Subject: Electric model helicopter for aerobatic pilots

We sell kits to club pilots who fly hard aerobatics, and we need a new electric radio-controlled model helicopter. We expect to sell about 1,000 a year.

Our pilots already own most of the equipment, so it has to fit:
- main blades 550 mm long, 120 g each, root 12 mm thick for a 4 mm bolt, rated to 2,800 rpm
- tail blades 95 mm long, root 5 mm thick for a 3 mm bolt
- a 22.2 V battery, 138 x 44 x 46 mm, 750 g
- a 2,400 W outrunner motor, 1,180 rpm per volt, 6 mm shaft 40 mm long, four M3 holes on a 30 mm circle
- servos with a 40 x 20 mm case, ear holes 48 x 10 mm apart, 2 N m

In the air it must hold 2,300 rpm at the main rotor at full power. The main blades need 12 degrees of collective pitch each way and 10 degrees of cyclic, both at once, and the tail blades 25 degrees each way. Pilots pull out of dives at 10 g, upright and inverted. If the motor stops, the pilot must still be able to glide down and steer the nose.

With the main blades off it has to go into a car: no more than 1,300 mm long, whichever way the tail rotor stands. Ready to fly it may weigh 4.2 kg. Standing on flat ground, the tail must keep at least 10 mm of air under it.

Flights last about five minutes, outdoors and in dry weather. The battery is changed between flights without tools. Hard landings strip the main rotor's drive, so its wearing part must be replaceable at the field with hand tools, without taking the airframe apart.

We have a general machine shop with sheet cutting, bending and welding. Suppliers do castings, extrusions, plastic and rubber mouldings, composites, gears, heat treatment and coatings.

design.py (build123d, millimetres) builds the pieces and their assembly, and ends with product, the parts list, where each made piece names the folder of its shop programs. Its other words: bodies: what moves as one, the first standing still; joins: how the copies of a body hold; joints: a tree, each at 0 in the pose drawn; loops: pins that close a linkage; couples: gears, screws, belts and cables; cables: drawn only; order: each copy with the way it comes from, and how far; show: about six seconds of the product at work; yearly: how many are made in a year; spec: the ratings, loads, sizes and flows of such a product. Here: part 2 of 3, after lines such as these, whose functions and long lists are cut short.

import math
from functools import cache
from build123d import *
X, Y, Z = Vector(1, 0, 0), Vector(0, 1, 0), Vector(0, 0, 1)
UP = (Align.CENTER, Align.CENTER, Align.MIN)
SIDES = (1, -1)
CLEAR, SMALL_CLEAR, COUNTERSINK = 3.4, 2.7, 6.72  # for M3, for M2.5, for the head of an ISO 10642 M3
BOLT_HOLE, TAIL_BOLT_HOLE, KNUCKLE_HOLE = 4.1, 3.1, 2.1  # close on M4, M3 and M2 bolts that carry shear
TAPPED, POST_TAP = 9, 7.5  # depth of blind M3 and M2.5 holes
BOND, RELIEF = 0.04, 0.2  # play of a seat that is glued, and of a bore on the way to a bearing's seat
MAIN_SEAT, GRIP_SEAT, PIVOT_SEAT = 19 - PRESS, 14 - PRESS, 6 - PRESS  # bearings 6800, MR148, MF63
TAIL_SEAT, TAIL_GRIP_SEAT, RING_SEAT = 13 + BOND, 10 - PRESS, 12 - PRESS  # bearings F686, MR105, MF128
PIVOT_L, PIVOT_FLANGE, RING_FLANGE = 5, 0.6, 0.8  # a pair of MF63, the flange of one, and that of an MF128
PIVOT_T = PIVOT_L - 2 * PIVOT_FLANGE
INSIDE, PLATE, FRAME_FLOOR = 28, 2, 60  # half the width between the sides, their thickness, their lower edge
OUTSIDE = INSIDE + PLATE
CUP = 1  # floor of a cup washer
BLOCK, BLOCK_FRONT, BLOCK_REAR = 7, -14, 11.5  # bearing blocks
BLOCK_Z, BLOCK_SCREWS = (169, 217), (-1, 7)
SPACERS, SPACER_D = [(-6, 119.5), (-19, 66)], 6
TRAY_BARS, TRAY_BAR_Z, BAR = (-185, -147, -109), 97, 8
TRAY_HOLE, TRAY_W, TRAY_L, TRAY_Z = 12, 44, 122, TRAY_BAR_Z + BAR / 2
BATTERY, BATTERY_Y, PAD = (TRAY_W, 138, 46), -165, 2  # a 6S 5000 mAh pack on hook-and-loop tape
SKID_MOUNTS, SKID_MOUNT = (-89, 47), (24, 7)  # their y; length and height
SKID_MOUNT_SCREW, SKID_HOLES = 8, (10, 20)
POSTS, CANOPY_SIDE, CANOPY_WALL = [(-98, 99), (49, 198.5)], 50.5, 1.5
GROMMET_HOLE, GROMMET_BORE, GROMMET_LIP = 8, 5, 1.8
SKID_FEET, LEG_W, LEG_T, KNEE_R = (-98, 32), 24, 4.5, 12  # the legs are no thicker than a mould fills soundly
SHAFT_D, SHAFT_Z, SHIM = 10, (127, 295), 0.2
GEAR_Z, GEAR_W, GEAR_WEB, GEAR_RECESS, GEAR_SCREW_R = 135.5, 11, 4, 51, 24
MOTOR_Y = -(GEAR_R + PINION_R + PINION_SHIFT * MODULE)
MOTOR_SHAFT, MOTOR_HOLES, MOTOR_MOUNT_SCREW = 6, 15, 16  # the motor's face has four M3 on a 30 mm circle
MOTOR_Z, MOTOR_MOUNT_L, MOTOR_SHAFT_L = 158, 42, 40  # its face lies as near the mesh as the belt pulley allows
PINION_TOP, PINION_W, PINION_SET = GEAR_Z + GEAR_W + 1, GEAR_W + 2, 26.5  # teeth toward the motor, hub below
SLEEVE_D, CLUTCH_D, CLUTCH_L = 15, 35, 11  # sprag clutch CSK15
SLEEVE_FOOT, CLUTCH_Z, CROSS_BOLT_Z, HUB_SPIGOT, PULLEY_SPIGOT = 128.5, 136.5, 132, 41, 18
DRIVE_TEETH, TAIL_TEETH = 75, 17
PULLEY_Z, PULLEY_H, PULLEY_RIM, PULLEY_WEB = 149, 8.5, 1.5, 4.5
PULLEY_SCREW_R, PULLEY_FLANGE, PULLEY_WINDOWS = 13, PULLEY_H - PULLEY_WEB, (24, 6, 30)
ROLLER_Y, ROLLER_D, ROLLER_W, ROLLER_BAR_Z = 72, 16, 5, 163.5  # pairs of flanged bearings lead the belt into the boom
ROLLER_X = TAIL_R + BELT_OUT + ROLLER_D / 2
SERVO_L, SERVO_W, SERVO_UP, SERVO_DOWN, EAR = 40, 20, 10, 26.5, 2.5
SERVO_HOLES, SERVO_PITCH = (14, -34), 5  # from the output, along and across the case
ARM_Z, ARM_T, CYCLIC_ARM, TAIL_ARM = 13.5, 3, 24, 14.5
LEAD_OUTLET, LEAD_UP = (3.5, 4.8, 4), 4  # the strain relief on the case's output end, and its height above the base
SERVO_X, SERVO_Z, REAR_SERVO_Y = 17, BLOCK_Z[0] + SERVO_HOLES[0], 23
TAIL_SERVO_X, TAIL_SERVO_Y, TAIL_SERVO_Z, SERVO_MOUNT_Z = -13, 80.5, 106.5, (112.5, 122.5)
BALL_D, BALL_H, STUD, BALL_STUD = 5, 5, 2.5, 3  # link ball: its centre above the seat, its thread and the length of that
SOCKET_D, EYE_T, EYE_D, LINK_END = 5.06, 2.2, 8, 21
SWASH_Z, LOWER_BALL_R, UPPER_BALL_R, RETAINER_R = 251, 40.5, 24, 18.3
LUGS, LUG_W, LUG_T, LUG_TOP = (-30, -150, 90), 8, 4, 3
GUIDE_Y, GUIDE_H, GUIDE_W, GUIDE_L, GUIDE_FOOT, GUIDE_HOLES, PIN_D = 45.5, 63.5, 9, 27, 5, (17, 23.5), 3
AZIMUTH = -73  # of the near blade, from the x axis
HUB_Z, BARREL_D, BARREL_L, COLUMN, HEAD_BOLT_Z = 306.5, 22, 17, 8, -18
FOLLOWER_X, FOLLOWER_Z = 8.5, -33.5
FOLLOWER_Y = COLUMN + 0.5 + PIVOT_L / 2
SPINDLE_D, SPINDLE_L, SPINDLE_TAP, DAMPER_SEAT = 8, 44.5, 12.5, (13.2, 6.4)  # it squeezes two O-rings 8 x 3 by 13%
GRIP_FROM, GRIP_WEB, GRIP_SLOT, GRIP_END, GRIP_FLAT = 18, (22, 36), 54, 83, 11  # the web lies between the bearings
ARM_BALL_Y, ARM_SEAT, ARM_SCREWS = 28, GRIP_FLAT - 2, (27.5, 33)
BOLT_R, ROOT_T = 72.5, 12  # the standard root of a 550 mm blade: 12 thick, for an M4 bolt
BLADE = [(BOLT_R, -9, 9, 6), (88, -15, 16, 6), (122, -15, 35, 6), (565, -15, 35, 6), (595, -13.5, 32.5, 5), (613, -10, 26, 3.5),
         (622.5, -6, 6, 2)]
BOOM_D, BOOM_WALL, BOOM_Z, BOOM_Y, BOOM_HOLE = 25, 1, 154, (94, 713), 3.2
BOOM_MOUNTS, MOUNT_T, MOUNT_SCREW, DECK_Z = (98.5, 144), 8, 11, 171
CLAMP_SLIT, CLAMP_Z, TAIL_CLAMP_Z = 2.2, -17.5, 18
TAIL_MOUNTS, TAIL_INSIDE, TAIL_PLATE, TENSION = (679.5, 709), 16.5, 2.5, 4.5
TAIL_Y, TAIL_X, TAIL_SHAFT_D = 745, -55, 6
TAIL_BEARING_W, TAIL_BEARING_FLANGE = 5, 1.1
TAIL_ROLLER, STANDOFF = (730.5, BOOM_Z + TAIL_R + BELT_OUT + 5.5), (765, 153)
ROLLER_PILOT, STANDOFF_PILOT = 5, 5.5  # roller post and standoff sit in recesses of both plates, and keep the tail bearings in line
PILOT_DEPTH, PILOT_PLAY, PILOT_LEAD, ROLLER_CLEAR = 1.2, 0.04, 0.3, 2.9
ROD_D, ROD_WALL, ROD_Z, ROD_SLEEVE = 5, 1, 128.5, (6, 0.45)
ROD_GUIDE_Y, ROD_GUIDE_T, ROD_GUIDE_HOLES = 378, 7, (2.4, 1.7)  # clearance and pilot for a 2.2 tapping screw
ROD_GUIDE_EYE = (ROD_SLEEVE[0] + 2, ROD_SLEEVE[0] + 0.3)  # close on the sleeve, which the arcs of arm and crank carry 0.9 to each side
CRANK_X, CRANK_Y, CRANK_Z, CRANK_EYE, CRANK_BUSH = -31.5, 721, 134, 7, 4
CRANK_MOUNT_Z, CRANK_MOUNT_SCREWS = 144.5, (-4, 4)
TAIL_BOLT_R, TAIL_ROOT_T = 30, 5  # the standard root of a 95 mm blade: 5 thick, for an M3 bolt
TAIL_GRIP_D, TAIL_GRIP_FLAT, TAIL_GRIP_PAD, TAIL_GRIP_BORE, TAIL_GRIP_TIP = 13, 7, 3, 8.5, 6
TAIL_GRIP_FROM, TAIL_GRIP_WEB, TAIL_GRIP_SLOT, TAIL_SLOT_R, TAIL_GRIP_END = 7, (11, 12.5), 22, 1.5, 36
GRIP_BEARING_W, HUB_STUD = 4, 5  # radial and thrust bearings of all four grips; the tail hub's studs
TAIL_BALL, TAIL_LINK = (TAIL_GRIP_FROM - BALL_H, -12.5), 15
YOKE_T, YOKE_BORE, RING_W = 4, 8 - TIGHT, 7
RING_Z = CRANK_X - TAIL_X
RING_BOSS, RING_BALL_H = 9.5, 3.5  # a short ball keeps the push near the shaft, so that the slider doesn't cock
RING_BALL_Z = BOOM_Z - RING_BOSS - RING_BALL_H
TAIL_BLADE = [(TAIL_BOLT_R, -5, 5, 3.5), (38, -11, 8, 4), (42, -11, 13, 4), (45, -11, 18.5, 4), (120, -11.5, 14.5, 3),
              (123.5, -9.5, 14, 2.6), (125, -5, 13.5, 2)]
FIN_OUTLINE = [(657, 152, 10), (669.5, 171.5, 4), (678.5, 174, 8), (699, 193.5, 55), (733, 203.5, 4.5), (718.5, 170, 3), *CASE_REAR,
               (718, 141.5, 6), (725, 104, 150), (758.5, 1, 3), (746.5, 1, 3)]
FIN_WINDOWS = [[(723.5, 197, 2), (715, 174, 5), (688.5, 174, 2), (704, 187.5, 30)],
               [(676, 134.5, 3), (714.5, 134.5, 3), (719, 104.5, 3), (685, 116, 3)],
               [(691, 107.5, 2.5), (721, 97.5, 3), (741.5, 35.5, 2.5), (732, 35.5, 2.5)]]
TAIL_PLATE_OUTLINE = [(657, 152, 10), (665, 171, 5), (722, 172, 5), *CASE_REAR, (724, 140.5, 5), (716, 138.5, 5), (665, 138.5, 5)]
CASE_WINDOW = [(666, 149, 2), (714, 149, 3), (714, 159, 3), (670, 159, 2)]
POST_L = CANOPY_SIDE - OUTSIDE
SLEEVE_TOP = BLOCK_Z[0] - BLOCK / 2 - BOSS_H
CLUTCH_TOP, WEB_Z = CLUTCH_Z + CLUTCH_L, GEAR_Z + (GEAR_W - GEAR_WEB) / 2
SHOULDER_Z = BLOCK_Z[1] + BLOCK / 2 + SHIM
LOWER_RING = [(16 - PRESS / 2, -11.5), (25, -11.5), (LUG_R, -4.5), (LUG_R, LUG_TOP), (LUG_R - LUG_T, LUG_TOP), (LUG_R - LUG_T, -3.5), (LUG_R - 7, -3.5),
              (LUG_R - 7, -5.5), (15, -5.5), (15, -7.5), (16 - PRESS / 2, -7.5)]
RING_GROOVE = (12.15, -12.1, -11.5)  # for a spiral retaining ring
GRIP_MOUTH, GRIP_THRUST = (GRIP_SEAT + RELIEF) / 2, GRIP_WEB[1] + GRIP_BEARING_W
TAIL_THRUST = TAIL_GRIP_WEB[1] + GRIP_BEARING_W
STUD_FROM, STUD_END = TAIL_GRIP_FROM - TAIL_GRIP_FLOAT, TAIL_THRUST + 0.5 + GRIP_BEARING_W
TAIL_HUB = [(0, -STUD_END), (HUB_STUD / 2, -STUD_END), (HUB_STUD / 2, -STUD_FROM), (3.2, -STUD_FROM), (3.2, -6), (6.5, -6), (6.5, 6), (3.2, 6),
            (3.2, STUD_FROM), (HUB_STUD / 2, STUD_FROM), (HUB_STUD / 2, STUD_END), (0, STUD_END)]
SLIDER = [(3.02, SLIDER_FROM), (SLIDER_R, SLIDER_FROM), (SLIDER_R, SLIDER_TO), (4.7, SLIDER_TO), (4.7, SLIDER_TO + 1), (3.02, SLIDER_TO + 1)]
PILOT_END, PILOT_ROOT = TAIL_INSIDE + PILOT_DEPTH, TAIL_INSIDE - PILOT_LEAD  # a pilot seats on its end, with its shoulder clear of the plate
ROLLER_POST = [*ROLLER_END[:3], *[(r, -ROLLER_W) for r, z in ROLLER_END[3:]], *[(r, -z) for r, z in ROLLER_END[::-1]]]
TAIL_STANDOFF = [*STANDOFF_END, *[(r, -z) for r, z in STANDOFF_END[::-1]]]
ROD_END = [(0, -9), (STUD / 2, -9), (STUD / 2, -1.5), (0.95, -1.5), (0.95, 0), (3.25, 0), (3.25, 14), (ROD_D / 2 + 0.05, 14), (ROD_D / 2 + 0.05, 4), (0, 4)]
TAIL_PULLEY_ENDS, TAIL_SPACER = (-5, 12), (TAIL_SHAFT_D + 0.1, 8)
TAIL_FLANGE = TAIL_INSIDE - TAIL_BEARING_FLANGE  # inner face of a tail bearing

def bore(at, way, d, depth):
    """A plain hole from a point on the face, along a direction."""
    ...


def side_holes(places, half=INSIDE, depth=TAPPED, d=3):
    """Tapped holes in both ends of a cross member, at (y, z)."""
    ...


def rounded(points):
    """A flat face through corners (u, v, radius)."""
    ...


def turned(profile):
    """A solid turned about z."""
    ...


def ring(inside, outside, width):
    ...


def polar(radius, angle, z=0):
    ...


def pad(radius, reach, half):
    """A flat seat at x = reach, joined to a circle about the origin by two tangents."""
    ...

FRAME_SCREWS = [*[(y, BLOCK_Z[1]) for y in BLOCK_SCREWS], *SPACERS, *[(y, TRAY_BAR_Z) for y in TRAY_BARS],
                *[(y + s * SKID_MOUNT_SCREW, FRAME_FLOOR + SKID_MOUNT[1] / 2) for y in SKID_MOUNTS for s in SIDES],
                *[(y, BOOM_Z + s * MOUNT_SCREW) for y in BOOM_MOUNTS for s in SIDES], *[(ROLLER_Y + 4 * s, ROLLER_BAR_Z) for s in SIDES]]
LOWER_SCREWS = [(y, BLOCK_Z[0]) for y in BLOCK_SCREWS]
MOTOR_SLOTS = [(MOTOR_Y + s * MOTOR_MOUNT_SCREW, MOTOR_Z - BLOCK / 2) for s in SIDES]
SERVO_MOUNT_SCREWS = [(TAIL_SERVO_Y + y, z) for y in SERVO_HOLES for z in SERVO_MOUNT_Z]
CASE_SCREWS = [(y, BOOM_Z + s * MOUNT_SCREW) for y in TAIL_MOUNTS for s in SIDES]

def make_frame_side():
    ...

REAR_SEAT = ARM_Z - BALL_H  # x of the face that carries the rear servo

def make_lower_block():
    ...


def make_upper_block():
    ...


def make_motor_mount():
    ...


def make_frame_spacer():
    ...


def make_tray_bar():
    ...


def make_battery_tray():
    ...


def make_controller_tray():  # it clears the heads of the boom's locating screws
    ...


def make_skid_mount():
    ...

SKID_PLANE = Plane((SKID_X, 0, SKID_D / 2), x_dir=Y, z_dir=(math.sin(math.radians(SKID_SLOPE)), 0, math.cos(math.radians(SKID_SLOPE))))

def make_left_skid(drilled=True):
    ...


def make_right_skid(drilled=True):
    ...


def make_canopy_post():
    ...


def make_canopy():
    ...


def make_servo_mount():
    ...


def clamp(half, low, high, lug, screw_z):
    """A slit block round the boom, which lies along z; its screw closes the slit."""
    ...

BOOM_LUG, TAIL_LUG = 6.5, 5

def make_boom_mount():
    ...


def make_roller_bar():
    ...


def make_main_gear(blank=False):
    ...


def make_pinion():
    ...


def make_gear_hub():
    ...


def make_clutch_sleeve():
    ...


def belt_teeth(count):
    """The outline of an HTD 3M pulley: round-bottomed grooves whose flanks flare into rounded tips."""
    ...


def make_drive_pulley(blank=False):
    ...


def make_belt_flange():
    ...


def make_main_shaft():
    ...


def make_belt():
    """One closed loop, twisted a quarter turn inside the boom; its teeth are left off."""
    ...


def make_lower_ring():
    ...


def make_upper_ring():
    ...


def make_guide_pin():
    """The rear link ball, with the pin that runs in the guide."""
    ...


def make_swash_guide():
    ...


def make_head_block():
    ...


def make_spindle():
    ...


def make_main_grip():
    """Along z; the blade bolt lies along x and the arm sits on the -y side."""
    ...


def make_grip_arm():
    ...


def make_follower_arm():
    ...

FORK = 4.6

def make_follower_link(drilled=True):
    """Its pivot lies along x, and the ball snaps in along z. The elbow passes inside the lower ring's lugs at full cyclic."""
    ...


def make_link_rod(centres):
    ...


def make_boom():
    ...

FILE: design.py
def make_tail_mount():
    with BuildPart() as mount:
        add(clamp(TAIL_INSIDE, -14.5, 14.5, TAIL_LUG, TAIL_CLAMP_Z))
        side_holes([(s * MOUNT_SCREW, 0) for s in SIDES], TAIL_INSIDE, 6.5)
        side_holes([(0, 0)], TAIL_INSIDE, 5)
    return mount.part

def case_plate(outline, windows, small_holes, inner_face):
    with BuildPart() as plate:
        with BuildSketch():
            add(rounded(outline))
            for window in (CASE_WINDOW, *windows):
                add(rounded(window), mode=Mode.SUBTRACT)
            with Locations([(y - TENSION / 2 + 0.5, z) for y, z in CASE_SCREWS]):  # the plates slide aft to tension the belt
                SlotCenterToCenter(TENSION, CLEAR, mode=Mode.SUBTRACT)
            with Locations((TAIL_Y, BOOM_Z)):
                Circle(TAIL_SEAT / 2, mode=Mode.SUBTRACT)
            with Locations(STANDOFF):
                Circle(CLEAR / 2, mode=Mode.SUBTRACT)
            with Locations(TAIL_ROLLER, *small_holes):
                Circle(SMALL_CLEAR / 2, mode=Mode.SUBTRACT)
        extrude(amount=TAIL_PLATE)
        for place, d in ((TAIL_ROLLER, ROLLER_PILOT), (STANDOFF, STANDOFF_PILOT)):
            with Locations((*place, inner_face)):
                Cylinder(d / 2, 2 * PILOT_DEPTH, mode=Mode.SUBTRACT)
    return plate.part


def make_fin():
    return case_plate(FIN_OUTLINE, FIN_WINDOWS, [], 0)


def make_tail_plate():
    return case_plate(TAIL_PLATE_OUTLINE, [], [(CRANK_Y + y, CRANK_MOUNT_Z) for y in CRANK_MOUNT_SCREWS], TAIL_PLATE)


def case_post(profile, d, depth, clear):
    """Its threads begin behind the pilots, so that the screws stretch over the plates' whole thickness."""
    with BuildPart() as post:
        add(turned(profile))
        for s in SIDES:
            bore(Z * PILOT_END * s, -s * Z, clear, PILOT_DEPTH)
            bore(Z * TAIL_INSIDE * s, -s * Z, d, depth)
    return post.part


def make_roller_post():
    return case_post(ROLLER_POST, 2.5, POST_TAP, ROLLER_CLEAR)


def make_tail_standoff():
    return case_post(TAIL_STANDOFF, 3, TAPPED, CLEAR)


TAIL_SHAFT = (-6.5, TAIL_FLANGE + TAIL_BEARING_W + 1 - TAIL_X)
PULLEY_SET = TAIL_PULLEY_ENDS[1] - 3.5 - TAIL_X
FLAT = TAIL_SHAFT_D / 2 - 0.5


def make_tail_shaft():
    with BuildPart() as shaft:
        with Locations(Z * TAIL_SHAFT[0]):
            Cylinder(TAIL_SHAFT_D / 2, TAIL_SHAFT[1] - TAIL_SHAFT[0], align=UP)
        with Locations([(0, FLAT + 1, z) for z in (0, PULLEY_SET)]):  # flats for the set screws
            Box(8, 2, 5, mode=Mode.SUBTRACT)
    return shaft.part


def make_long_spacer():
    return ring(*TAIL_SPACER, TAIL_FLANGE + TAIL_PULLEY_ENDS[0])


def make_short_spacer():
    return ring(*TAIL_SPACER, TAIL_FLANGE - TAIL_PULLEY_ENDS[1])


def make_slider():  # it runs oiled on the tail shaft
    return turned(SLIDER)


def make_rod_sleeve():
    return ring(ROD_SLEEVE[0] - 2 * ROD_SLEEVE[1], ROD_SLEEVE[0], 30)


def make_rod_end():
    return turned(ROD_END)


def make_tail_hub():
    """Along the blades; the shaft crosses it along x."""
    with BuildPart() as hub:
        add(turned(TAIL_HUB))
        bore(X * 7, -X, TAIL_SHAFT_D, 14)
        bore((0, 0, 0), -Y, 4, 7)
        for s in SIDES:
            bore(Z * STUD_END * s, -s * Z, 3, POST_TAP)
    return hub.part

def make_tail_grip():
    """Along z; the blade bolt lies along x, through the thick part of each cheek."""
    with BuildPart() as grip:
        with BuildSketch(Plane.XY.offset(TAIL_GRIP_FROM)):
            Circle(TAIL_GRIP_D / 2)
            for s in SIDES:
                pad(TAIL_GRIP_D / 2, s * TAIL_GRIP_FLAT, TAIL_GRIP_PAD)
        extrude(amount=TAIL_GRIP_END - TAIL_GRIP_FROM)
        with BuildSketch(Plane.YZ):
            RectangleRounded(TAIL_GRIP_D + 0.1, 2 * TAIL_GRIP_END, TAIL_GRIP_TIP)
        extrude(amount=TAIL_GRIP_D, both=True, mode=Mode.INTERSECT)
        with BuildSketch(Plane.XY.offset(TAIL_GRIP_FROM)):
            add(rounded([(TAIL_GRIP_FLAT, TAIL_GRIP_PAD, 0), (0, 7 - TAIL_BALL[1], 2.75), (-TAIL_GRIP_FLAT, TAIL_GRIP_PAD, 0)]))
        extrude(amount=3.5)
        with BuildSketch(Plane.XZ):
            with Locations((0, TAIL_GRIP_SLOT + 10)):
                RectangleRounded(TAIL_ROOT_T, 20, TAIL_SLOT_R)
        extrude(amount=10, both=True, mode=Mode.SUBTRACT)
        Hole(TAIL_GRIP_BORE / 2)
        bore(Z * TAIL_GRIP_WEB[0], -Z, TAIL_GRIP_SEAT, 5)
        bore(Z * TAIL_GRIP_WEB[1], Z, TAIL_GRIP_SEAT, GRIP_BEARING_W)
        bore(Z * TAIL_THRUST, Z, TAIL_GRIP_SEAT + RELIEF, 30)
        bore((TAIL_GRIP_FLAT, 0, TAIL_BOLT_R), -X, TAIL_BOLT_HOLE, 2 * TAIL_GRIP_FLAT)
        bore((0, -TAIL_BALL[1], TAIL_GRIP_FROM), Z, STUD, 4)
    return grip.part


def make_pitch_ring():
    with BuildPart() as housing:
        with BuildSketch():
            Circle(8)
            pad(8, -RING_BOSS, 2.5)
            Circle(RING_SEAT / 2, mode=Mode.SUBTRACT)
        extrude(amount=RING_W / 2 - RING_FLANGE, both=True)
        bore(-X * RING_BOSS, X, STUD, RING_BOSS)
    return housing.part


YOKE_FACE = TAIL_BALL[0] - EYE_T / 2 - 0.1


def make_pitch_yoke():
    with BuildPart() as yoke:
        with BuildSketch():
            Circle(6)
            for s in SIDES:
                with Locations((s * (YOKE_FACE - 2.25), s * TAIL_BALL[1] * 0.75)):
                    RectangleRounded(4.5, 12, 1)
        extrude(amount=YOKE_T / 2, both=True)
        Cylinder(4.7, RING_Z - RING_W / 2 - TAIL_LINK, align=UP)
        Hole(YOKE_BORE / 2)
        for s in SIDES:
            bore((s * YOKE_FACE, s * TAIL_BALL[1], 0), -s * X, 2, 4.5)
    return yoke.part


def make_tail_link():
    with BuildPart() as link:
        with BuildSketch():
            Circle(EYE_D / 2)
            with Locations((TAIL_LINK / 2, 0)):
                SlotCenterToCenter(TAIL_LINK, 5.6)
            with Locations((TAIL_LINK, 0)):
                Circle(1.6, mode=Mode.SUBTRACT)
        extrude(amount=EYE_T / 2, both=True)
        Sphere(SOCKET_D / 2, mode=Mode.SUBTRACT)
    return link.part


def make_bell_crank():
    reach, top = TAIL_Y - CRANK_Y, RING_BALL_Z + CRANK_BUSH / 2 - CRANK_Z
    with BuildPart() as crank:
        with BuildSketch() as plan:
            with Locations((-CRANK_X / 2, 0)):
                SlotCenterToCenter(-CRANK_X, 8)
            with Locations((0, reach / 2)):
                SlotCenterToCenter(reach, 10, rotation=90)
            fillet([v for v in plan.vertices() if 2 < v.X < 6 and 3 < abs(v.Y) < 5], 4.2)
        extrude(amount=PIVOT_T)
        with Locations(Y * reach):  # it lifts the bush to the pitch ring's ball
            Cylinder(5, top, align=UP)
        Hole(PIVOT_SEAT / 2)
        bore(-X * CRANK_X, Z, STUD, PIVOT_T)
        bore(Y * reach, Z, CRANK_EYE, top)
    return crank.part


TAIL_OUTSIDE = TAIL_INSIDE + TAIL_PLATE


def make_crank_mount():
    with BuildPart() as mount:
        with BuildSketch():
            add(rounded([(-TAIL_OUTSIDE, -7, 0), (-TAIL_OUTSIDE, 7, 0), (CRANK_X + 3, 7, 3), (CRANK_X - 4, 3, 3), (CRANK_X - 4, -3, 3), (CRANK_X + 3, -7, 3)]))
            with Locations((CRANK_X, 0)):
                Circle(1.5, mode=Mode.SUBTRACT)
        extrude(amount=CRANK_MOUNT_Z - PIVOTS[2].position.Z - 0.5, both=True)
        for y in CRANK_MOUNT_SCREWS:
            bore((-TAIL_OUTSIDE, y, 0), -X, 2.5, 7.2)
    return mount.part


ROD_GUIDE_LEG, ROD_GUIDE_SEAT = 5.7, 3.8


def make_rod_guide(drilled=True):
    with BuildPart() as guide:
        with BuildSketch() as plan:
            Circle(BOOM_D / 2 + 2.3)
            with Locations((0, (ROD_Z - BOOM_Z) / 2)):
                Rectangle(2 * ROD_GUIDE_LEG, BOOM_Z - ROD_Z)
            with Locations((0, ROD_Z - BOOM_Z)):
                SlotOverall(2 * ROD_GUIDE_LEG, ROD_GUIDE_EYE[1] + 3.4)
            fillet([v for v in plan.vertices() if -15 < v.Y < -12], 4)
            Circle(BOOM_D / 2, mode=Mode.SUBTRACT)
            with Locations((-ROD_GUIDE_SEAT - 3, CLAMP_Z)):
                RectangleRounded(6, 5.4, 0.5, mode=Mode.SUBTRACT)
            with Locations((0, ROD_Z - BOOM_Z)):
                SlotOverall(*ROD_GUIDE_EYE, mode=Mode.SUBTRACT)
                Rectangle(1.2, 15, align=(Align.CENTER, Align.MIN), mode=Mode.SUBTRACT)
        extrude(amount=ROD_GUIDE_T / 2, both=True, taper=0.5)
        for way, d in zip((-X, X), ROD_GUIDE_HOLES) if drilled else ():
            bore((0, CLAMP_Z, 0), way, d, 7)
    return guide.part


# ---------------------------------------------------------------- bought parts

CAP_HEADS = {2: (3.8, 1.5), 2.5: (4.5, 2), 3: (5.5, 2.5), 4: (7, 3), 5: (8.5, 4)}


def socket_screw(d, length, head, key):
    """Head as a profile above z = 0, shank below."""
    with BuildPart() as screw:
        add(turned([(0, -length), (0.38 * d, -length), (d / 2, 0.12 * d - length), *head, (0, head[-1][1])]))
        with BuildSketch(Plane.XY.offset(head[-1][1])):
            RegularPolygon(key / 2, 6, major_radius=False)
        extrude(amount=-0.4 * d, mode=Mode.SUBTRACT)
    return screw.part


@cache
def cap(d, length):
    head, key = CAP_HEADS[d]
    return socket_screw(d, length, [(d / 2, 0), (head / 2, 0), (head / 2, 0.9 * d), (head / 2 - 0.09 * d, d)], key)


@cache
def button(d, length):
    return socket_screw(d, length, [(d / 2, 0), (0.95 * d, 0), (0.95 * d, 0.1 * d), (0.75 * d, 0.38 * d), (0.42 * d, 0.55 * d)], 0.65 * d)


def countersunk(length):
    return socket_screw(3, length, [(1.5, -1.86), (COUNTERSINK / 2, 0)], 2)


def set_screw(d, length):
    return socket_screw(d, length, [(d / 2, 0)], d / 2)


def nut(d, flats, height, collar):
    with BuildPart() as part:
        with BuildSketch():
            RegularPolygon(flats / 2, 6, major_radius=False)
        extrude(amount=height)
        Cylinder(0.46 * flats, height + collar, align=UP)
        Hole(d / 2)
    return part.part


def bearing(d, outer, width, flange=0, flange_t=1):
    """Inner ring, and outer ring with its shields."""
    race, shield, r = (d + 0.32 * (outer - d)) / 2, (d + 0.72 * (outer - d)) / 2, outer / 2
    rim = [(flange / 2, 0), (flange / 2, flange_t), (r, flange_t)] if flange else [(r, 0)]
    return ring(d, 2 * race, width), turned([(race + 0.1, 0.3), (shield, 0.3), (shield, 0), *rim, (r, width), (shield, width), (shield, width - 0.3),
                                             (race + 0.1, width - 0.3)])


def make_main_bearing():
    """A 6800, whose balls keep the inner ring while the shaft is out. They are drawn as one row with the outer ring."""
    d, outside, width, ball = SHAFT_D, 19, 5, 2.4
    rings = []
    for plain, size, mode in zip(bearing(d, outside, width), (ball + 0.1, ball), (Mode.SUBTRACT, Mode.ADD)):
        with BuildPart() as part:
            add(plain)
            with Locations(Z * width / 2):
                Torus((d + outside) / 4, size / 2, mode=mode)
        rings.append(part.part)
    return rings


def thrust_bearing(d, outer, width):
    """Shaft washer, and housing washer with the balls."""
    return ring(d, outer - 0.2, 1), ring(d + 0.2, outer, width - 1)


def blade(rows, root_r, root_t, reach, hole):
    """A symmetric aerofoil along x, with a flat root pad round its bolt; skin, core, nose weight and bush stay undrawn."""
    shape = [(0.03, 0.49), (0.12, 0.84), (0.3, 1), (0.6, 0.76), (0.85, 0.35)]  # half thickness along the chord
    with BuildPart() as part:
        for r, lead, trail, t in rows:
            upper = [(lead + (trail - lead) * u, 0.4 + (t / 2 - 0.4) * h) for u, h in shape] + [(trail, 0.4)]
            points = [*upper[::-1], (lead, 0), *[(y, -z) for y, z in upper]]
            with BuildSketch(Plane.YZ.offset(r)):
                add(Face(Wire([Edge.make_spline(points, parameters=[-6, -4.9, -3.5, -2, -1, -0.4, 0, 0.4, 1, 2, 3.5, 4.9, 6]), Edge.make_line(points[-1], points[0])])))
        loft(ruled=True)
        with BuildSketch():
            with Locations((rows[0][0] + reach / 2, 0)):
                SlotCenterToCenter(reach, 2 * root_r)
        extrude(amount=root_t / 2, both=True, taper=8)
        with Locations((rows[0][0], 0)):
            Hole(hole / 2)
    return part.part


def make_main_blade():
    return blade(BLADE, 12.5, ROOT_T, 5, BOLT_HOLE)


def make_tail_blade():
    return blade(TAIL_BLADE, 6.5, TAIL_ROOT_T, 2, TAIL_BOLT_HOLE)


def make_pushrod():
    return ring(ROD_D - 2 * ROD_WALL, ROD_D, round(LINK_L[5] - 2 * (LINK_END + ROD_END[-1][1]), 1))


def make_swash_bearing():
    with BuildPart() as ball:
        Sphere(8)
        Box(20, 20, 9, mode=Mode.INTERSECT)
        Hole(SHAFT_D / 2)
    with BuildPart() as race:
        Cylinder(9.5, 6)
        Sphere(8.03, mode=Mode.SUBTRACT)
    return ball.part, race.part


def make_link_ball(high=BALL_H):
    with BuildPart() as ball:
        add(turned([(0, -high - BALL_STUD), (STUD / 2, -high - BALL_STUD), (STUD / 2, -high), (2.25, -high), (2.25, 0.7 - high), (1.2, 1.8 - high), (1.2, 0), (0, 0)]))
        Sphere(BALL_D / 2)
        with BuildSketch(Plane.XY.offset(0.8)):
            RegularPolygon(0.75, 6, major_radius=False)
        extrude(amount=2, mode=Mode.SUBTRACT)
        split(bisect_by=Plane.XY.offset(2.1), keep=Keep.BOTTOM)
    return ball.part


def make_ball_link():
    """The ball snaps in along x; the shank points along z."""
    with BuildPart() as link:
        Cylinder(EYE_D / 2, EYE_T, rotation=(0, 90, 0))
        add(turned([(0, 3), (1, 3), (2.3, 7), (2.3, LINK_END), (STUD / 2, LINK_END), (STUD / 2, LINK_END - 10), (0, LINK_END - 10)]))
        Sphere(SOCKET_D / 2, mode=Mode.SUBTRACT)
    return link.part


def make_turnbuckle(centres):
    with BuildPart() as rod:
        add(make_link_rod(centres))
        with BuildSketch():
            RegularPolygon(1.5, 4, major_radius=False)
            Circle(1.8, mode=Mode.INTERSECT)
        extrude(amount=3.5, both=True)
    return rod.part


def make_servo():
    """The ears' underside lies on z = 0 and the output on the z axis."""
    middle = sum(SERVO_HOLES) / 2
    with BuildPart() as case:
        with BuildSketch(Plane.XY.offset(-SERVO_DOWN)):
            with Locations((middle, 0)):
                RectangleRounded(SERVO_L, SERVO_W, 1)
        extrude(amount=SERVO_DOWN + SERVO_UP)
        with BuildSketch(Plane.XY.offset(-5), Plane.XY.offset(5.5 - SERVO_DOWN)):  # seams of lid and floor
            with Locations((middle, 0)):
                Rectangle(SERVO_L + 1, SERVO_W + 1)
                RectangleRounded(SERVO_L - 0.6, SERVO_W - 0.6, 1, mode=Mode.SUBTRACT)
        extrude(amount=0.3, mode=Mode.SUBTRACT)
        with Locations((middle, 0, -SERVO_DOWN)), GridLocations(SERVO_L, SERVO_W, 2, 2):  # the floor's screws lie in its corners
            Cylinder(4, 1.8, align=UP, mode=Mode.SUBTRACT)
        with Locations((middle + (SERVO_L + LEAD_OUTLET[0]) / 2, 0, LEAD_UP - SERVO_DOWN)):
            Box(*LEAD_OUTLET)
        with BuildSketch():
            with Locations((middle, 0)):
                RectangleRounded(54, SERVO_W - 1, 1.5)
            with Locations([(x, s * SERVO_PITCH) for x in SERVO_HOLES for s in SIDES]):
                Circle(CLEAR / 2, mode=Mode.SUBTRACT)
        extrude(amount=EAR)
        Cylinder(6.5, SERVO_UP + 1.5, align=UP)
        bore(Z * (SERVO_UP + 1.5), -Z, 6, 4)
    return case.part


def make_servo_arm(reach):
    """The servo's output with its arm, which points along y."""
    with BuildPart() as arm:
        with BuildSketch(Plane.XY.offset(ARM_Z)):
            Circle(4.5)
            with Locations((0, reach / 2)):
                SlotCenterToCenter(reach, 6, rotation=90)
        extrude(amount=ARM_T)
        add(turned([(0, SERVO_UP - 2.4), (2.95, SERVO_UP - 2.4), (2.95, SERVO_UP + 1.7), (4.5, SERVO_UP + 1.7), (4.5, ARM_Z + ARM_T), (2.75, ARM_Z + ARM_T),
                    (2.2, ARM_Z + ARM_T + 1.5), (0, ARM_Z + ARM_T + 1.5)]))
        bore((0, reach, ARM_Z), Z, STUD, ARM_T)
    return arm.part


def make_motor():
    """Stator and bell; the mounting face lies on z = 0 and the shaft points down."""
    with BuildPart() as stator:
        add(turned([(3.05, 0), (22, 0), (26, 3), (26, 7), (21.5, 7), (21.5, 38), (3.05, 38)]))
        for angle in range(45, 360, 90):
            bore(polar(MOTOR_HOLES, angle), Z, 3, 6.5)
    with BuildPart() as bell:
        add(turned([(0, -MOTOR_SHAFT_L), (MOTOR_SHAFT / 2, -MOTOR_SHAFT_L), (MOTOR_SHAFT / 2, 38.5), (22, 38.5), (22, 7.5), (26, 7.5), (26, 41), (20, 46), (0, 46)]))
        with Locations((MOTOR_SHAFT / 2 + 0.5, 0, PINION_TOP - PINION_SET - MOTOR_Z)):
            Box(2, 8, 8, mode=Mode.SUBTRACT)
    return stator.part, bell.part


def make_tail_pulley():
    low, high = TAIL_PULLEY_ENDS
    with BuildPart() as pulley:
        add(turned([(0, low), (9.5, low), (9.5, low + 1.2), (6, low + 1.2), (6, -low - 1.2), (9.5, -low - 1.2), (9.5, -low), (6.5, -low), (6.5, high), (0, high)]))
        with BuildSketch():
            add(belt_teeth(TAIL_TEETH))
        extrude(amount=-low - 1.2, both=True)
        Hole(TAIL_SHAFT_D / 2)
        bore(Z * (PULLEY_SET + TAIL_X), Y, 4, 7)
    return pulley.part


def make_box(size, radius=2):
    with BuildPart() as box:
        Box(*size, align=UP)
        fillet(box.edges().filter_by(Axis.Y), radius)
    return box.part


ESC = (36, 62, 20)


def make_speed_controller():
    with BuildPart() as unit:
        with Locations(-Z * ESC[2]):
            add(make_box(ESC))
        with BuildSketch():
            RectangleRounded(32, TRAY_BARS[2] - TRAY_BARS[0] + 8, 3)
            with GridLocations(2 * TRAY_HOLE, TRAY_BARS[2] - TRAY_BARS[0], 2, 2):
                Circle(CLEAR / 2, mode=Mode.SUBTRACT)
        extrude(amount=-3)
    return unit.part


def make_strap():
    with BuildPart() as strap:
        with BuildSketch(Plane.XZ):
            with Locations((0, (BATTERY[2] + PAD + PLATE) / 2)):
                Rectangle(TRAY_W + 2, BATTERY[2] + PAD + PLATE + 2)
                Rectangle(TRAY_W, BATTERY[2] + PAD + PLATE, mode=Mode.SUBTRACT)
        extrude(amount=10, both=True)
    return strap.part


def make_cable_clip():
    with BuildPart() as clip:
        with BuildSketch(Plane.YZ):
            with Locations((0, 5.5)):
                Circle(5)
                Circle(4, mode=Mode.SUBTRACT)
        extrude(amount=2.5, both=True)
        Box(10, 10, 1.4, align=UP)
    return clip.part


def make_grommet():
    lip, wall = GROMMET_LIP, CANOPY_WALL
    return turned([(GROMMET_BORE / 2, -wall - lip), (5.3, -wall - lip), (6, 0.7 - wall - lip), (6, -wall), (GROMMET_HOLE / 2, -wall), (GROMMET_HOLE / 2, 0), (6, 0),
                   (6, lip - 0.7), (5.3, lip), (GROMMET_BORE / 2, lip)])


def make_retaining_ring():
    """Its turns are drawn as one open ring."""
    with BuildPart() as clip:
        add(ring(2 * RING_GROOVE[0], 27.8, 0.5))
        Box(20, 2, 2, align=(Align.MIN, Align.CENTER, Align.CENTER), mode=Mode.SUBTRACT)
    return clip.part


def make_damper():
    with BuildPart() as damper:
        Torus(SPINDLE_D / 2 + 1.5, 1.5)
    return damper.part


# ---------------------------------------------------------------- places

def at(point, way=Z, across=None):
    """A place whose z axis points the given way."""
    return Plane(Vector(point), x_dir=across, z_dir=way).location


def where(place, *point):
    return (place * Pos(*point)).position


def way_of(place, way=Z):
    return where(place, way) - place.position


def eye(ball, toward):
    """A ball link on a ball, its shank toward another point."""
    along, stud = (toward.position - ball.position).normalized(), way_of(ball)
    return at(ball.position, along, stud - along * stud.dot(along))


def between(a, b):
    return at((a.position + b.position) / 2, b.position - a.position)


ROTOR = Rot(0, 0, AZIMUTH)
SWASH = Pos(0, 0, SWASH_Z)
HEADS = [Pos(0, 0, HUB_Z) * Rot(0, 0, AZIMUTH + a) for a in (0, 180)]  # x along a blade
GRIPS = [h * at((0, 0, 0), X, -Z) for h in HEADS]  # z along a blade
FOLLOWERS = [h * at((-FOLLOWER_X, COLUMN + 0.5, FOLLOWER_Z), Y, X) for h in HEADS]
KNUCKLES = [h * at((UPPER_BALL_R, FOLLOWER_Y, FOLLOWER_Z), X, Y) for h in HEADS]
TAIL = at((TAIL_X, TAIL_Y, BOOM_Z), X, Z)  # z along the tail shaft
TAILS = [TAIL * Rot(0, 0, a) for a in (0, 180)]
TAIL_GRIPS = [t * at((0, 0, 0), X, Z) for t in TAILS]
CRANK = Pos(CRANK_X, CRANK_Y, CRANK_Z)
MOTOR = Pos(0, MOTOR_Y, MOTOR_Z)
SERVOS = [at((SERVO_X, BLOCK_FRONT, SERVO_Z), -Y, -Z), at((-SERVO_X, BLOCK_FRONT, SERVO_Z), -Y, -Z), at((REAR_SEAT, REAR_SERVO_Y, SERVO_Z), -X, -Z),
          at((TAIL_SERVO_X, TAIL_SERVO_Y, TAIL_SERVO_Z), Z, Y)]
ARMS = [servo * Rot(0, 0, a) for servo, a in zip(SERVOS, (0, 180, 180, 180))]
SERVO_BALLS = [arm * at((0, CYCLIC_ARM, ARM_Z - BALL_H), -Z) for arm in ARMS[:3]] + [ARMS[3] * Pos(0, TAIL_ARM, ARM_Z + ARM_T + BALL_H)]
LUG_BALLS = [at(polar(LOWER_BALL_R, a, SWASH_Z), polar(1, a)) for a in LUGS]
UPPER_BALLS = [at(polar(UPPER_BALL_R, AZIMUTH + a, SWASH_Z), polar(1, AZIMUTH + a)) for a in (0, 180, -90, 90)]
ARM_BALLS = [h * at((0, -ARM_BALL_Y, 0), -X) for h in HEADS]
TAIL_BALLS = [t * at((*TAIL_BALL, 0), -X) for t in TAILS]
CRANK_BALL = at((0, CRANK_Y, CRANK_Z - BALL_H), -Z)
RING_BALL = at((CRANK_X, TAIL_Y, RING_BALL_Z), -Z)
LINKS = [*zip(SERVO_BALLS, LUG_BALLS), *zip(ARM_BALLS, UPPER_BALLS[2:]), (SERVO_BALLS[3], CRANK_BALL)]
LINK_L = [(a.position - b.position).length for a, b in LINKS]
EYES = [eye(*pair) for a, b in LINKS for pair in ((a, b), (b, a))]

SIDE_SCREWS, SLOT_SCREWS, SHORT_SCREWS = ([at((s * OUTSIDE, y, z), s * X) for s in SIDES for y, z in holes] for holes in (FRAME_SCREWS, MOTOR_SLOTS, LOWER_SCREWS))
TAIL_SCREWS = [at((s * TAIL_OUTSIDE, y, z), s * X) for s in SIDES for y, z in CASE_SCREWS + [STANDOFF]]
SHORT_SCREWS += [at((-OUTSIDE, y, z), -X) for y, z in SERVO_MOUNT_SCREWS]
POST_PLACES = [at((s * OUTSIDE, y, z), s * X) for s in SIDES for y, z in POSTS]
POST_SCREWS = [p * at(-Z * PLATE, -Z) for p in POST_PLACES]  # from inside the frame
CUPPED = {"Frame screw": SIDE_SCREWS + SLOT_SCREWS, "Short frame screw": TAIL_SCREWS + SHORT_SCREWS, "Post screw": POST_SCREWS}
CUPPED["Cup washer"] = [p for places in CUPPED.values() for p in places]
CROSS_BOLTS = [ROTOR * at(Z * z, s * Y, Z) for z, s in ((CROSS_BOLT_Z, -1), (HUB_Z + HEAD_BOLT_Z, 1))]
CROSS_GRIPS = (SLEEVE_D / 2, COLUMN)
PIVOTS = [*FOLLOWERS, CRANK * at(Z * (PIVOT_L - PIVOT_FLANGE), -Z)]
ROLLERS = [at((s * ROLLER_X, ROLLER_Y, BOOM_Z + up * ROLLER_W), -up * Z) for s in SIDES for up in SIDES]  # two bearings each, flanges outward
REAR_ROLLERS = [at((x, *TAIL_ROLLER), X) for x in (-ROLLER_W, 0)]
MAIN_BEARINGS = [Pos(0, 0, SLEEVE_TOP), Pos(0, 0, BLOCK_Z[1] + BLOCK / 2 - 5)]
TAIL_BEARINGS = [at((s * TAIL_FLANGE, TAIL_Y, BOOM_Z), s * X) for s in SIDES]
GRIP_BEARINGS = [g * Pos(0, 0, z) for g in GRIPS for z in (GRIP_FROM, GRIP_WEB[1])]
TAIL_GRIP_BEARINGS = [g * Pos(0, 0, z) for g in TAIL_GRIPS for z in (TAIL_GRIP_FROM, TAIL_GRIP_WEB[1])]
PIVOT_BEARINGS = [p * at(Z * z, way) for p in PIVOTS for z, way in ((0, Z), (PIVOT_L, -Z))]
RING_BEARINGS = [TAIL * at(Z * (RING_Z - s * RING_W / 2), s * Z) for s in SIDES]
CONTROLLER, RECEIVER = (30, 34, 14), (22, 28, 7)
CONTROLLER_AT = Vector(0, sum(BOOM_MOUNTS) / 2, DECK_Z + PLATE)
PLUG, PLUG_Y, PLUG_SEAT = (20, 20, 10), (-212, -192), TRAY_Z + PLATE + BATTERY[2] + 2 * PAD  # on a pad on the battery
LEAD_BEND = 18  # power leads bend on more than three times their thickness
CLIPS = [(-42, 112), (28, 122), (76, 138)]  # they keep the leads off the main gear
RECEIVERS = [at((s * OUTSIDE, -2, 198), s * X, Y) for s in SIDES]

if __name__ == "__main__":
    frame_side, tray_bar, skid_mount, boom_mount, tail_mount = make_frame_side(), make_tray_bar(), make_skid_mount(), make_boom_mount(), make_tail_mount()
    spacer, post, grommet, servo, servo_mount, strap = make_frame_spacer(), make_canopy_post(), make_grommet(), make_servo(), make_servo_mount(), make_strap()
    cyclic_arm, link_ball, ball_link, damper, receiver = make_servo_arm(CYCLIC_ARM), make_link_ball(), make_ball_link(), make_damper(), make_box(RECEIVER)
    grip, grip_arm, main_blade, follower_arm, follower_link = make_main_grip(), make_grip_arm(), make_main_blade(), make_follower_arm(), make_follower_link()
    tail_grip, tail_blade, tail_link, rod_end = make_tail_grip(), make_tail_blade(), make_tail_link(), make_rod_end()
    servo_rod, turnbuckle = make_link_rod(round(LINK_L[0])), make_turnbuckle(round(LINK_L[3]))
    cable_clip, plug = make_cable_clip(), make_box(PLUG, 4)
    stator, bell = make_motor()
    swash_ball, swash_race = make_swash_bearing()
    main_bearing, swash_bearing, grip_bearing, pivot_bearing = make_main_bearing(), bearing(25, 32, 4), bearing(8, 14, 4), bearing(3, 6, 2.5, 7.2, PIVOT_FLANGE)
    tail_bearing, tail_grip_bearing, ring_bearing = bearing(6, 13, TAIL_BEARING_W, 15, TAIL_BEARING_FLANGE), bearing(5, 10, 4), bearing(8, 12, 3.5, 13.6, RING_FLANGE)
    roller, rear_roller, clutch = bearing(4, ROLLER_D, ROLLER_W, 18), bearing(5, 11, ROLLER_W), bearing(SLEEVE_D, CLUTCH_D, CLUTCH_L)
    grip_thrust, tail_thrust = thrust_bearing(8, 14, 4), thrust_bearing(5, 10, 4)
    cup_washer = turned([(1.6, 0), (3.75, 0), (3.75, 2), (3.35, 2.4), (2.85, 2.4), (2.85, CUP), (1.6, CUP)])
    head_shim, grip_spacer, spindle_washer = ring(8, 12, GRIP_FROM - BARREL_L), ring(11.5, 14, 0.5), ring(5.3, 10, 1)
    tail_grip_spacer, stud_washer, pivot_washer = ring(8, 10, 0.5), ring(3.2, 8, 0.5), ring(3.1, 4.5, 0.5)
    m4_nut, m3_nut, m2_nut, tray_screw, m4_set = nut(4, 7, 3.2, 1.8), nut(3, 5.5, 2.4, 1.6), nut(2, 4, 1.6, 0.6), countersunk(6), set_screw(4, 4)
    link_screw = socket_screw(2, EYE_T + 4.2, [(1, -EYE_T - 0.2), (1.5, -EYE_T - 0.2), (1.5, 0), (2.3, 0), (2.3, 1.5)], 1.5)
    assembly = Compound(children=[
        *[Plane.YZ.offset(x).location * frame_side for x in (INSIDE, -OUTSIDE)],  # Frame side
        Pos(0, 0, BLOCK_Z[0]) * make_lower_block(),  # Lower block-1
        Pos(0, 0, BLOCK_Z[1]) * make_upper_block(),  # Upper block-1
        MOTOR * Pos(0, 0, -BLOCK / 2) * make_motor_mount(),  # Motor mount-1
        *[at((0, y, z), X) * spacer for y, z in SPACERS],  # Frame spacer
        *[Pos(0, y, TRAY_BAR_Z) * tray_bar for y in TRAY_BARS],  # Tray bar
        Pos(0, 0, TRAY_Z) * make_battery_tray(),  # Battery tray-1
        Pos(0, 0, DECK_Z) * make_controller_tray(),  # Controller tray-1
        *[Pos(s * TRAY_HOLE, y, z + PLATE) * tray_screw for ys, z in ((TRAY_BARS, TRAY_Z), (BOOM_MOUNTS, DECK_Z)) for y in ys for s in SIDES],  # Tray screw
        *[Pos(0, y, FRAME_FLOOR) * skid_mount for y in SKID_MOUNTS],  # Skid mount
        SKID_PLANE.location * make_left_skid(),  # Left skid-1
        Rot(0, 0, 180) * SKID_PLANE.location * make_right_skid(),  # Right skid-1
        *[at((s * x, y, FRAME_FLOOR - LEG_T), -Z) * button(3, 10) for s in SIDES for x in SKID_HOLES for y in SKID_MOUNTS],  # Skid screw
        *[at((0, y, BOOM_Z), -Y, X) * boom_mount for y in BOOM_MOUNTS],  # Boom mount
        *[at((BOOM_LUG, y, BOOM_Z + CLAMP_Z), X) * cap(3, 12) for y in BOOM_MOUNTS],  # Boom clamp screw
        Pos(0, ROLLER_Y, ROLLER_BAR_Z) * make_roller_bar(),  # Roller bar-1
        *[p * roller[0] for p in ROLLERS],  # Roller inner
        *[p * roller[1] for p in ROLLERS],  # Roller outer
        *[p * Rot(180, 0, 0) * cap(4, 16) for p in ROLLERS[1::2]],  # Roller screw
        *[p * cup_washer for p in CUPPED["Cup washer"]],  # Cup washer
        *[p * Pos(0, 0, CUP) * cap(3, 10) for p in CUPPED["Frame screw"]],  # Frame screw
        *[p * Pos(0, 0, CUP) * cap(3, 8) for p in CUPPED["Short frame screw"]],  # Short frame screw
        *[p * post for p in POST_PLACES],  # Canopy post
        *[p * Pos(0, 0, CUP) * cap(3, 10) for p in POST_SCREWS],  # Post screw
        *[p * Pos(0, 0, POST_L) * grommet for p in POST_PLACES],  # Grommet
        Pos(0, 0, 0) * make_canopy(),  # Canopy-1
        Pos(0, BATTERY_Y + 2, TRAY_Z + PLATE) * Box(TRAY_W, TRAY_L - 4, PAD, align=UP),  # Fastening tape-1
        Pos(0, BATTERY_Y, TRAY_Z + PLATE + PAD) * make_box(BATTERY),  # Battery-1
        Pos(0, sum(PLUG_Y) / 2, PLUG_SEAT - PAD) * Box(PLUG[0] + 4, 2 * PLUG[1] + 4, PAD, align=UP),  # Fastening pad-1
        *[Pos(0, y, PLUG_SEAT) * plug for y in PLUG_Y],  # Plug
        *[at((-OUTSIDE, y, z), -X, Y) * cable_clip for y, z in CLIPS],  # Cable clip
        *[Pos(0, (a + b) / 2, TRAY_Z) * strap for a, b in zip(TRAY_BARS, TRAY_BARS[1:])],  # Strap
        Pos(0, TRAY_BARS[1], TRAY_Z - BAR) * make_speed_controller(),  # Speed controller-1
        *[at((s * TRAY_HOLE, y, TRAY_Z - BAR - 3), -Z) * button(3, 6) for y in TRAY_BARS[::2] for s in SIDES],  # Controller screw
        Pos(CONTROLLER_AT) * make_box(CONTROLLER),  # Flight controller-1
        *[p * receiver for p in RECEIVERS],  # Receiver
        *[p * servo for p in SERVOS],  # Servo
        *[p * cyclic_arm for p in ARMS[:3]],  # Cyclic arm
        ARMS[3] * make_servo_arm(TAIL_ARM),  # Tail arm-1
        *[p * Pos(x, s * SERVO_PITCH, EAR) * button(3, 8) for p in SERVOS[:3] for x in SERVO_HOLES for s in SIDES],  # Servo screw
        *[SERVOS[3] * at((x, s * SERVO_PITCH, 0), -Z) * button(3, 8) for x in SERVO_HOLES for s in SIDES],  # Servo screw
        *[Pos(0, TAIL_SERVO_Y + y, 0) * servo_mount for y in SERVO_HOLES],  # Servo mount
        MOTOR * stator,  # Motor stator-1
        MOTOR * bell,  # Motor bell-1
        *[MOTOR * at(polar(MOTOR_HOLES, a, -BLOCK), -Z) * cap(3, 12) for a in range(45, 360, 90)],  # Motor screw
        at((0, MOTOR_Y, PINION_TOP), -Z, X) * make_pinion(),  # Pinion-1
        at((MOTOR_SHAFT / 2 + 3.5, MOTOR_Y, PINION_TOP - PINION_SET), X) * m4_set,  # Set screw-1
        ROTOR * make_main_shaft(),  # Main shaft-1
        *[p * main_bearing[0] for p in MAIN_BEARINGS],  # Main bearing inner
        *[p * main_bearing[1] for p in MAIN_BEARINGS],  # Main bearing outer
        Pos(0, 0, SHOULDER_Z - SHIM) * ring(SHAFT_D, 16, SHIM),  # Shaft shim-1
        Pos(0, 0, GEAR_Z) * make_main_gear(),  # Main gear-1
        Pos(0, 0, 0) * make_gear_hub(),  # Gear hub-1
        *[at(polar(GEAR_SCREW_R, a, WEB_Z), -Z) * cap(3, 8) for a in range(0, 360, 60)],  # Gear screw
        Pos(0, 0, CLUTCH_Z) * clutch[0],  # Clutch inner-1
        Pos(0, 0, CLUTCH_Z) * clutch[1],  # Clutch outer-1
        ROTOR * make_clutch_sleeve(),  # Clutch sleeve-1
        ROTOR * Pos(0, 0, PULLEY_Z) * make_drive_pulley(),  # Drive pulley-1
        ROTOR * Pos(0, 0, PULLEY_Z + PULLEY_H) * make_belt_flange(),  # Belt flange-1
        *[ROTOR * Pos(polar(PULLEY_SCREW_R, a, PULLEY_Z + PULLEY_H + PULLEY_RIM)) * button(3, 10) for a in (0, 120, 240)],  # Pulley screw
        *[p * Pos(0, 0, half) * cap(4, 22) for p, half in zip(CROSS_BOLTS, CROSS_GRIPS)],  # Cross bolt
        *[p * at(-Z * half, -Z, X) * m4_nut for p, half in zip(CROSS_BOLTS, CROSS_GRIPS)],  # Cross nut
        Pos(0, 0, BOOM_Z) * make_belt(),  # Belt-1
        SWASH * swash_ball,  # Swash ball-1
        SWASH * swash_race,  # Swash race-1
        SWASH * ROTOR * make_upper_ring(),  # Upper ring-1
        SWASH * make_lower_ring(),  # Lower ring-1
        SWASH * Pos(0, 0, LOWER_RING[0][1]) * swash_bearing[0],  # Swash bearing inner-1
        SWASH * Pos(0, 0, LOWER_RING[0][1]) * swash_bearing[1],  # Swash bearing outer-1
        SWASH * Pos(0, 0, RING_GROOVE[2] - 0.5) * make_retaining_ring(),  # Retaining ring-1
        *[SWASH * at(polar(RETAINER_R, a, LOWER_RING[0][1]), -Z) * button(3, 5) for a in LUGS],  # Retaining screw
        LUG_BALLS[2] * make_guide_pin(),  # Guide pin-1
        Pos(0, GUIDE_Y, BLOCK_Z[1] + BLOCK / 2) * make_swash_guide(),  # Swash guide-1
        *[Pos(0, GUIDE_Y + y, BLOCK_Z[1] + BLOCK / 2 + GUIDE_FOOT) * button(3, 10) for y in GUIDE_HOLES],  # Guide screw
        *[p * link_ball for p in SERVO_BALLS],  # Servo ball
        *[p * link_ball for p in LUG_BALLS[:2]],  # Lower ball
        *[p * link_ball for p in UPPER_BALLS],  # Upper ball
        *[p * link_ball for p in ARM_BALLS],  # Arm ball
        *[p * link_ball for p in (*TAIL_BALLS, CRANK_BALL)],  # Tail ball
        RING_BALL * make_link_ball(RING_BALL_H),  # Ring ball-1
        *[p * ball_link for p in EYES],  # Ball link
        *[between(*pair) * servo_rod for pair in LINKS[:3]],  # Servo rod
        *[between(*pair) * turnbuckle for pair in LINKS[3:5]],  # Turnbuckle
        HEADS[0] * make_head_block(),  # Head block-1
        GRIPS[0] * make_spindle(),  # Spindle-1
        *[g * Pos(0, 0, BARREL_L - z) * damper for g in GRIPS for z in (4.9, 1.4)],  # Damper
        *[g * Pos(0, 0, BARREL_L) * head_shim for g in GRIPS],  # Head shim
        *[g * grip for g in GRIPS],  # Main grip
        *[p * grip_bearing[0] for p in GRIP_BEARINGS],  # Grip bearing inner
        *[p * grip_bearing[1] for p in GRIP_BEARINGS],  # Grip bearing outer
        *[g * Pos(0, 0, GRIP_THRUST) * grip_spacer for g in GRIPS],  # Grip spacer
        *[g * Pos(0, 0, SPINDLE_L - 1) * grip_thrust[0] for g in GRIPS],  # Grip thrust outboard
        *[g * Pos(0, 0, SPINDLE_L - 4) * grip_thrust[1] for g in GRIPS],  # Grip thrust inboard
        *[g * Pos(0, 0, SPINDLE_L) * spindle_washer for g in GRIPS],  # Spindle washer
        *[g * Pos(0, 0, SPINDLE_L + 1) * cap(5, 10) for g in GRIPS],  # Spindle screw
        *[h * grip_arm for h in HEADS],  # Grip arm
        *[h * at((x, -ARM_SEAT - 3, 0), -Y) * cap(2.5, 6) for h in HEADS for x in ARM_SCREWS],  # Arm screw
        *[h * main_blade for h in HEADS],  # Main blade

        *[h * Pos(BOLT_R, 0, GRIP_FLAT) * cap(4, 30) for h in HEADS],  # Blade bolt
        *[h * at((BOLT_R, 0, -GRIP_FLAT), -Z) * m4_nut for h in HEADS],  # Blade nut
        *[p * Pos(0, 0, PIVOT_FLANGE) * follower_arm for p in FOLLOWERS],  # Follower arm
        *[p * pivot_bearing[0] for p in PIVOT_BEARINGS],  # Pivot bearing inner
        *[p * pivot_bearing[1] for p in PIVOT_BEARINGS],  # Pivot bearing outer
        *[p * Pos(0, 0, z) * pivot_washer for p in PIVOTS for z in (-0.5, PIVOT_L)],  # Pivot washer
        *[p * Pos(0, 0, PIVOT_L + 0.5) * cap(3, 20) for p in FOLLOWERS],  # Follower screw
        *[p * follower_link for p in KNUCKLES],  # Follower link
        *[p * at((-FORK, 0, 0), -X) * cap(2, 12) for p in KNUCKLES],  # Knuckle screw
        *[p * at((FORK, 0, 0), X) * m2_nut for p in KNUCKLES],  # Knuckle nut
        at((0, BOOM_Y[0], BOOM_Z), Y, X) * make_boom(),  # Boom-1
        at((0, ROD_GUIDE_Y, BOOM_Z), -Y, X) * make_rod_guide(),  # Rod guide-1
        at((-ROD_GUIDE_SEAT, ROD_GUIDE_Y, BOOM_Z + CLAMP_Z), -X) * socket_screw(2.2, 9.5, [(1.1, 0), (2.1, 0), (2.1, 1), (1.4, 1.8)], 1.3),  # Rod guide screw-1
        EYES[10] * Pos(0, 0, LINK_END + ROD_END[-1][1]) * make_pushrod(),  # Pushrod-1
        EYES[10] * Pos(0, 0, ROD_GUIDE_Y - TAIL_SERVO_Y - 15) * make_rod_sleeve(),  # Rod sleeve-1
        *[p * Pos(0, 0, LINK_END) * rod_end for p in EYES[10:]],  # Rod end
        *[at((0, y, BOOM_Z), -Y, X) * tail_mount for y in TAIL_MOUNTS],  # Tail mount
        *[at((TAIL_LUG, y, BOOM_Z + TAIL_CLAMP_Z), X) * cap(3, 10) for y in TAIL_MOUNTS],  # Tail clamp screw
        *[at((s * TAIL_INSIDE, y, BOOM_Z), s * X) * cap(3, 6) for s in SIDES for y in TAIL_MOUNTS],  # Boom screw
        *[Pos(0, y, DECK_Z) * cap(3, 6) for y in BOOM_MOUNTS],  # Boom screw
        Plane.YZ.offset(TAIL_INSIDE).location * make_fin(),  # Fin-1
        Plane.YZ.offset(-TAIL_OUTSIDE).location * make_tail_plate(),  # Tail plate-1
        at((0, *STANDOFF), X) * make_tail_standoff(),  # Tail standoff-1
        at((0, *TAIL_ROLLER), X) * make_roller_post(),  # Roller post-1
        *[p * rear_roller[0] for p in REAR_ROLLERS],  # Rear roller inner
        *[p * rear_roller[1] for p in REAR_ROLLERS],  # Rear roller outer
        *[at((s * TAIL_OUTSIDE, *TAIL_ROLLER), s * X) * cap(2.5, 8) for s in SIDES],  # Roller post screw
        *[p * tail_bearing[0] for p in TAIL_BEARINGS],  # Tail bearing inner
        *[p * tail_bearing[1] for p in TAIL_BEARINGS],  # Tail bearing outer
        TAIL * make_tail_shaft(),  # Tail shaft-1
        TAIL * Pos(0, 0, -TAIL_X) * make_tail_pulley(),  # Tail pulley-1
        TAIL * Pos(0, 0, -TAIL_X - TAIL_FLANGE) * make_long_spacer(),  # Long spacer-1
        TAIL * Pos(0, 0, TAIL_PULLEY_ENDS[1] - TAIL_X) * make_short_spacer(),  # Short spacer-1
        *[TAIL * at((0, FLAT + 4, z), Y) * m4_set for z in (PULLEY_SET, 0)],  # Set screw
        TAIL_GRIPS[0] * make_tail_hub(),  # Tail hub-1
        *[g * tail_grip for g in TAIL_GRIPS],  # Tail grip
        *[p * tail_grip_bearing[0] for p in TAIL_GRIP_BEARINGS],  # Tail grip bearing inner
        *[p * tail_grip_bearing[1] for p in TAIL_GRIP_BEARINGS],  # Tail grip bearing outer
        *[g * Pos(0, 0, TAIL_THRUST) * tail_grip_spacer for g in TAIL_GRIPS],  # Tail grip spacer
        *[g * Pos(0, 0, STUD_END - 1) * tail_thrust[0] for g in TAIL_GRIPS],  # Tail thrust outboard
        *[g * Pos(0, 0, STUD_END - 4) * tail_thrust[1] for g in TAIL_GRIPS],  # Tail thrust inboard
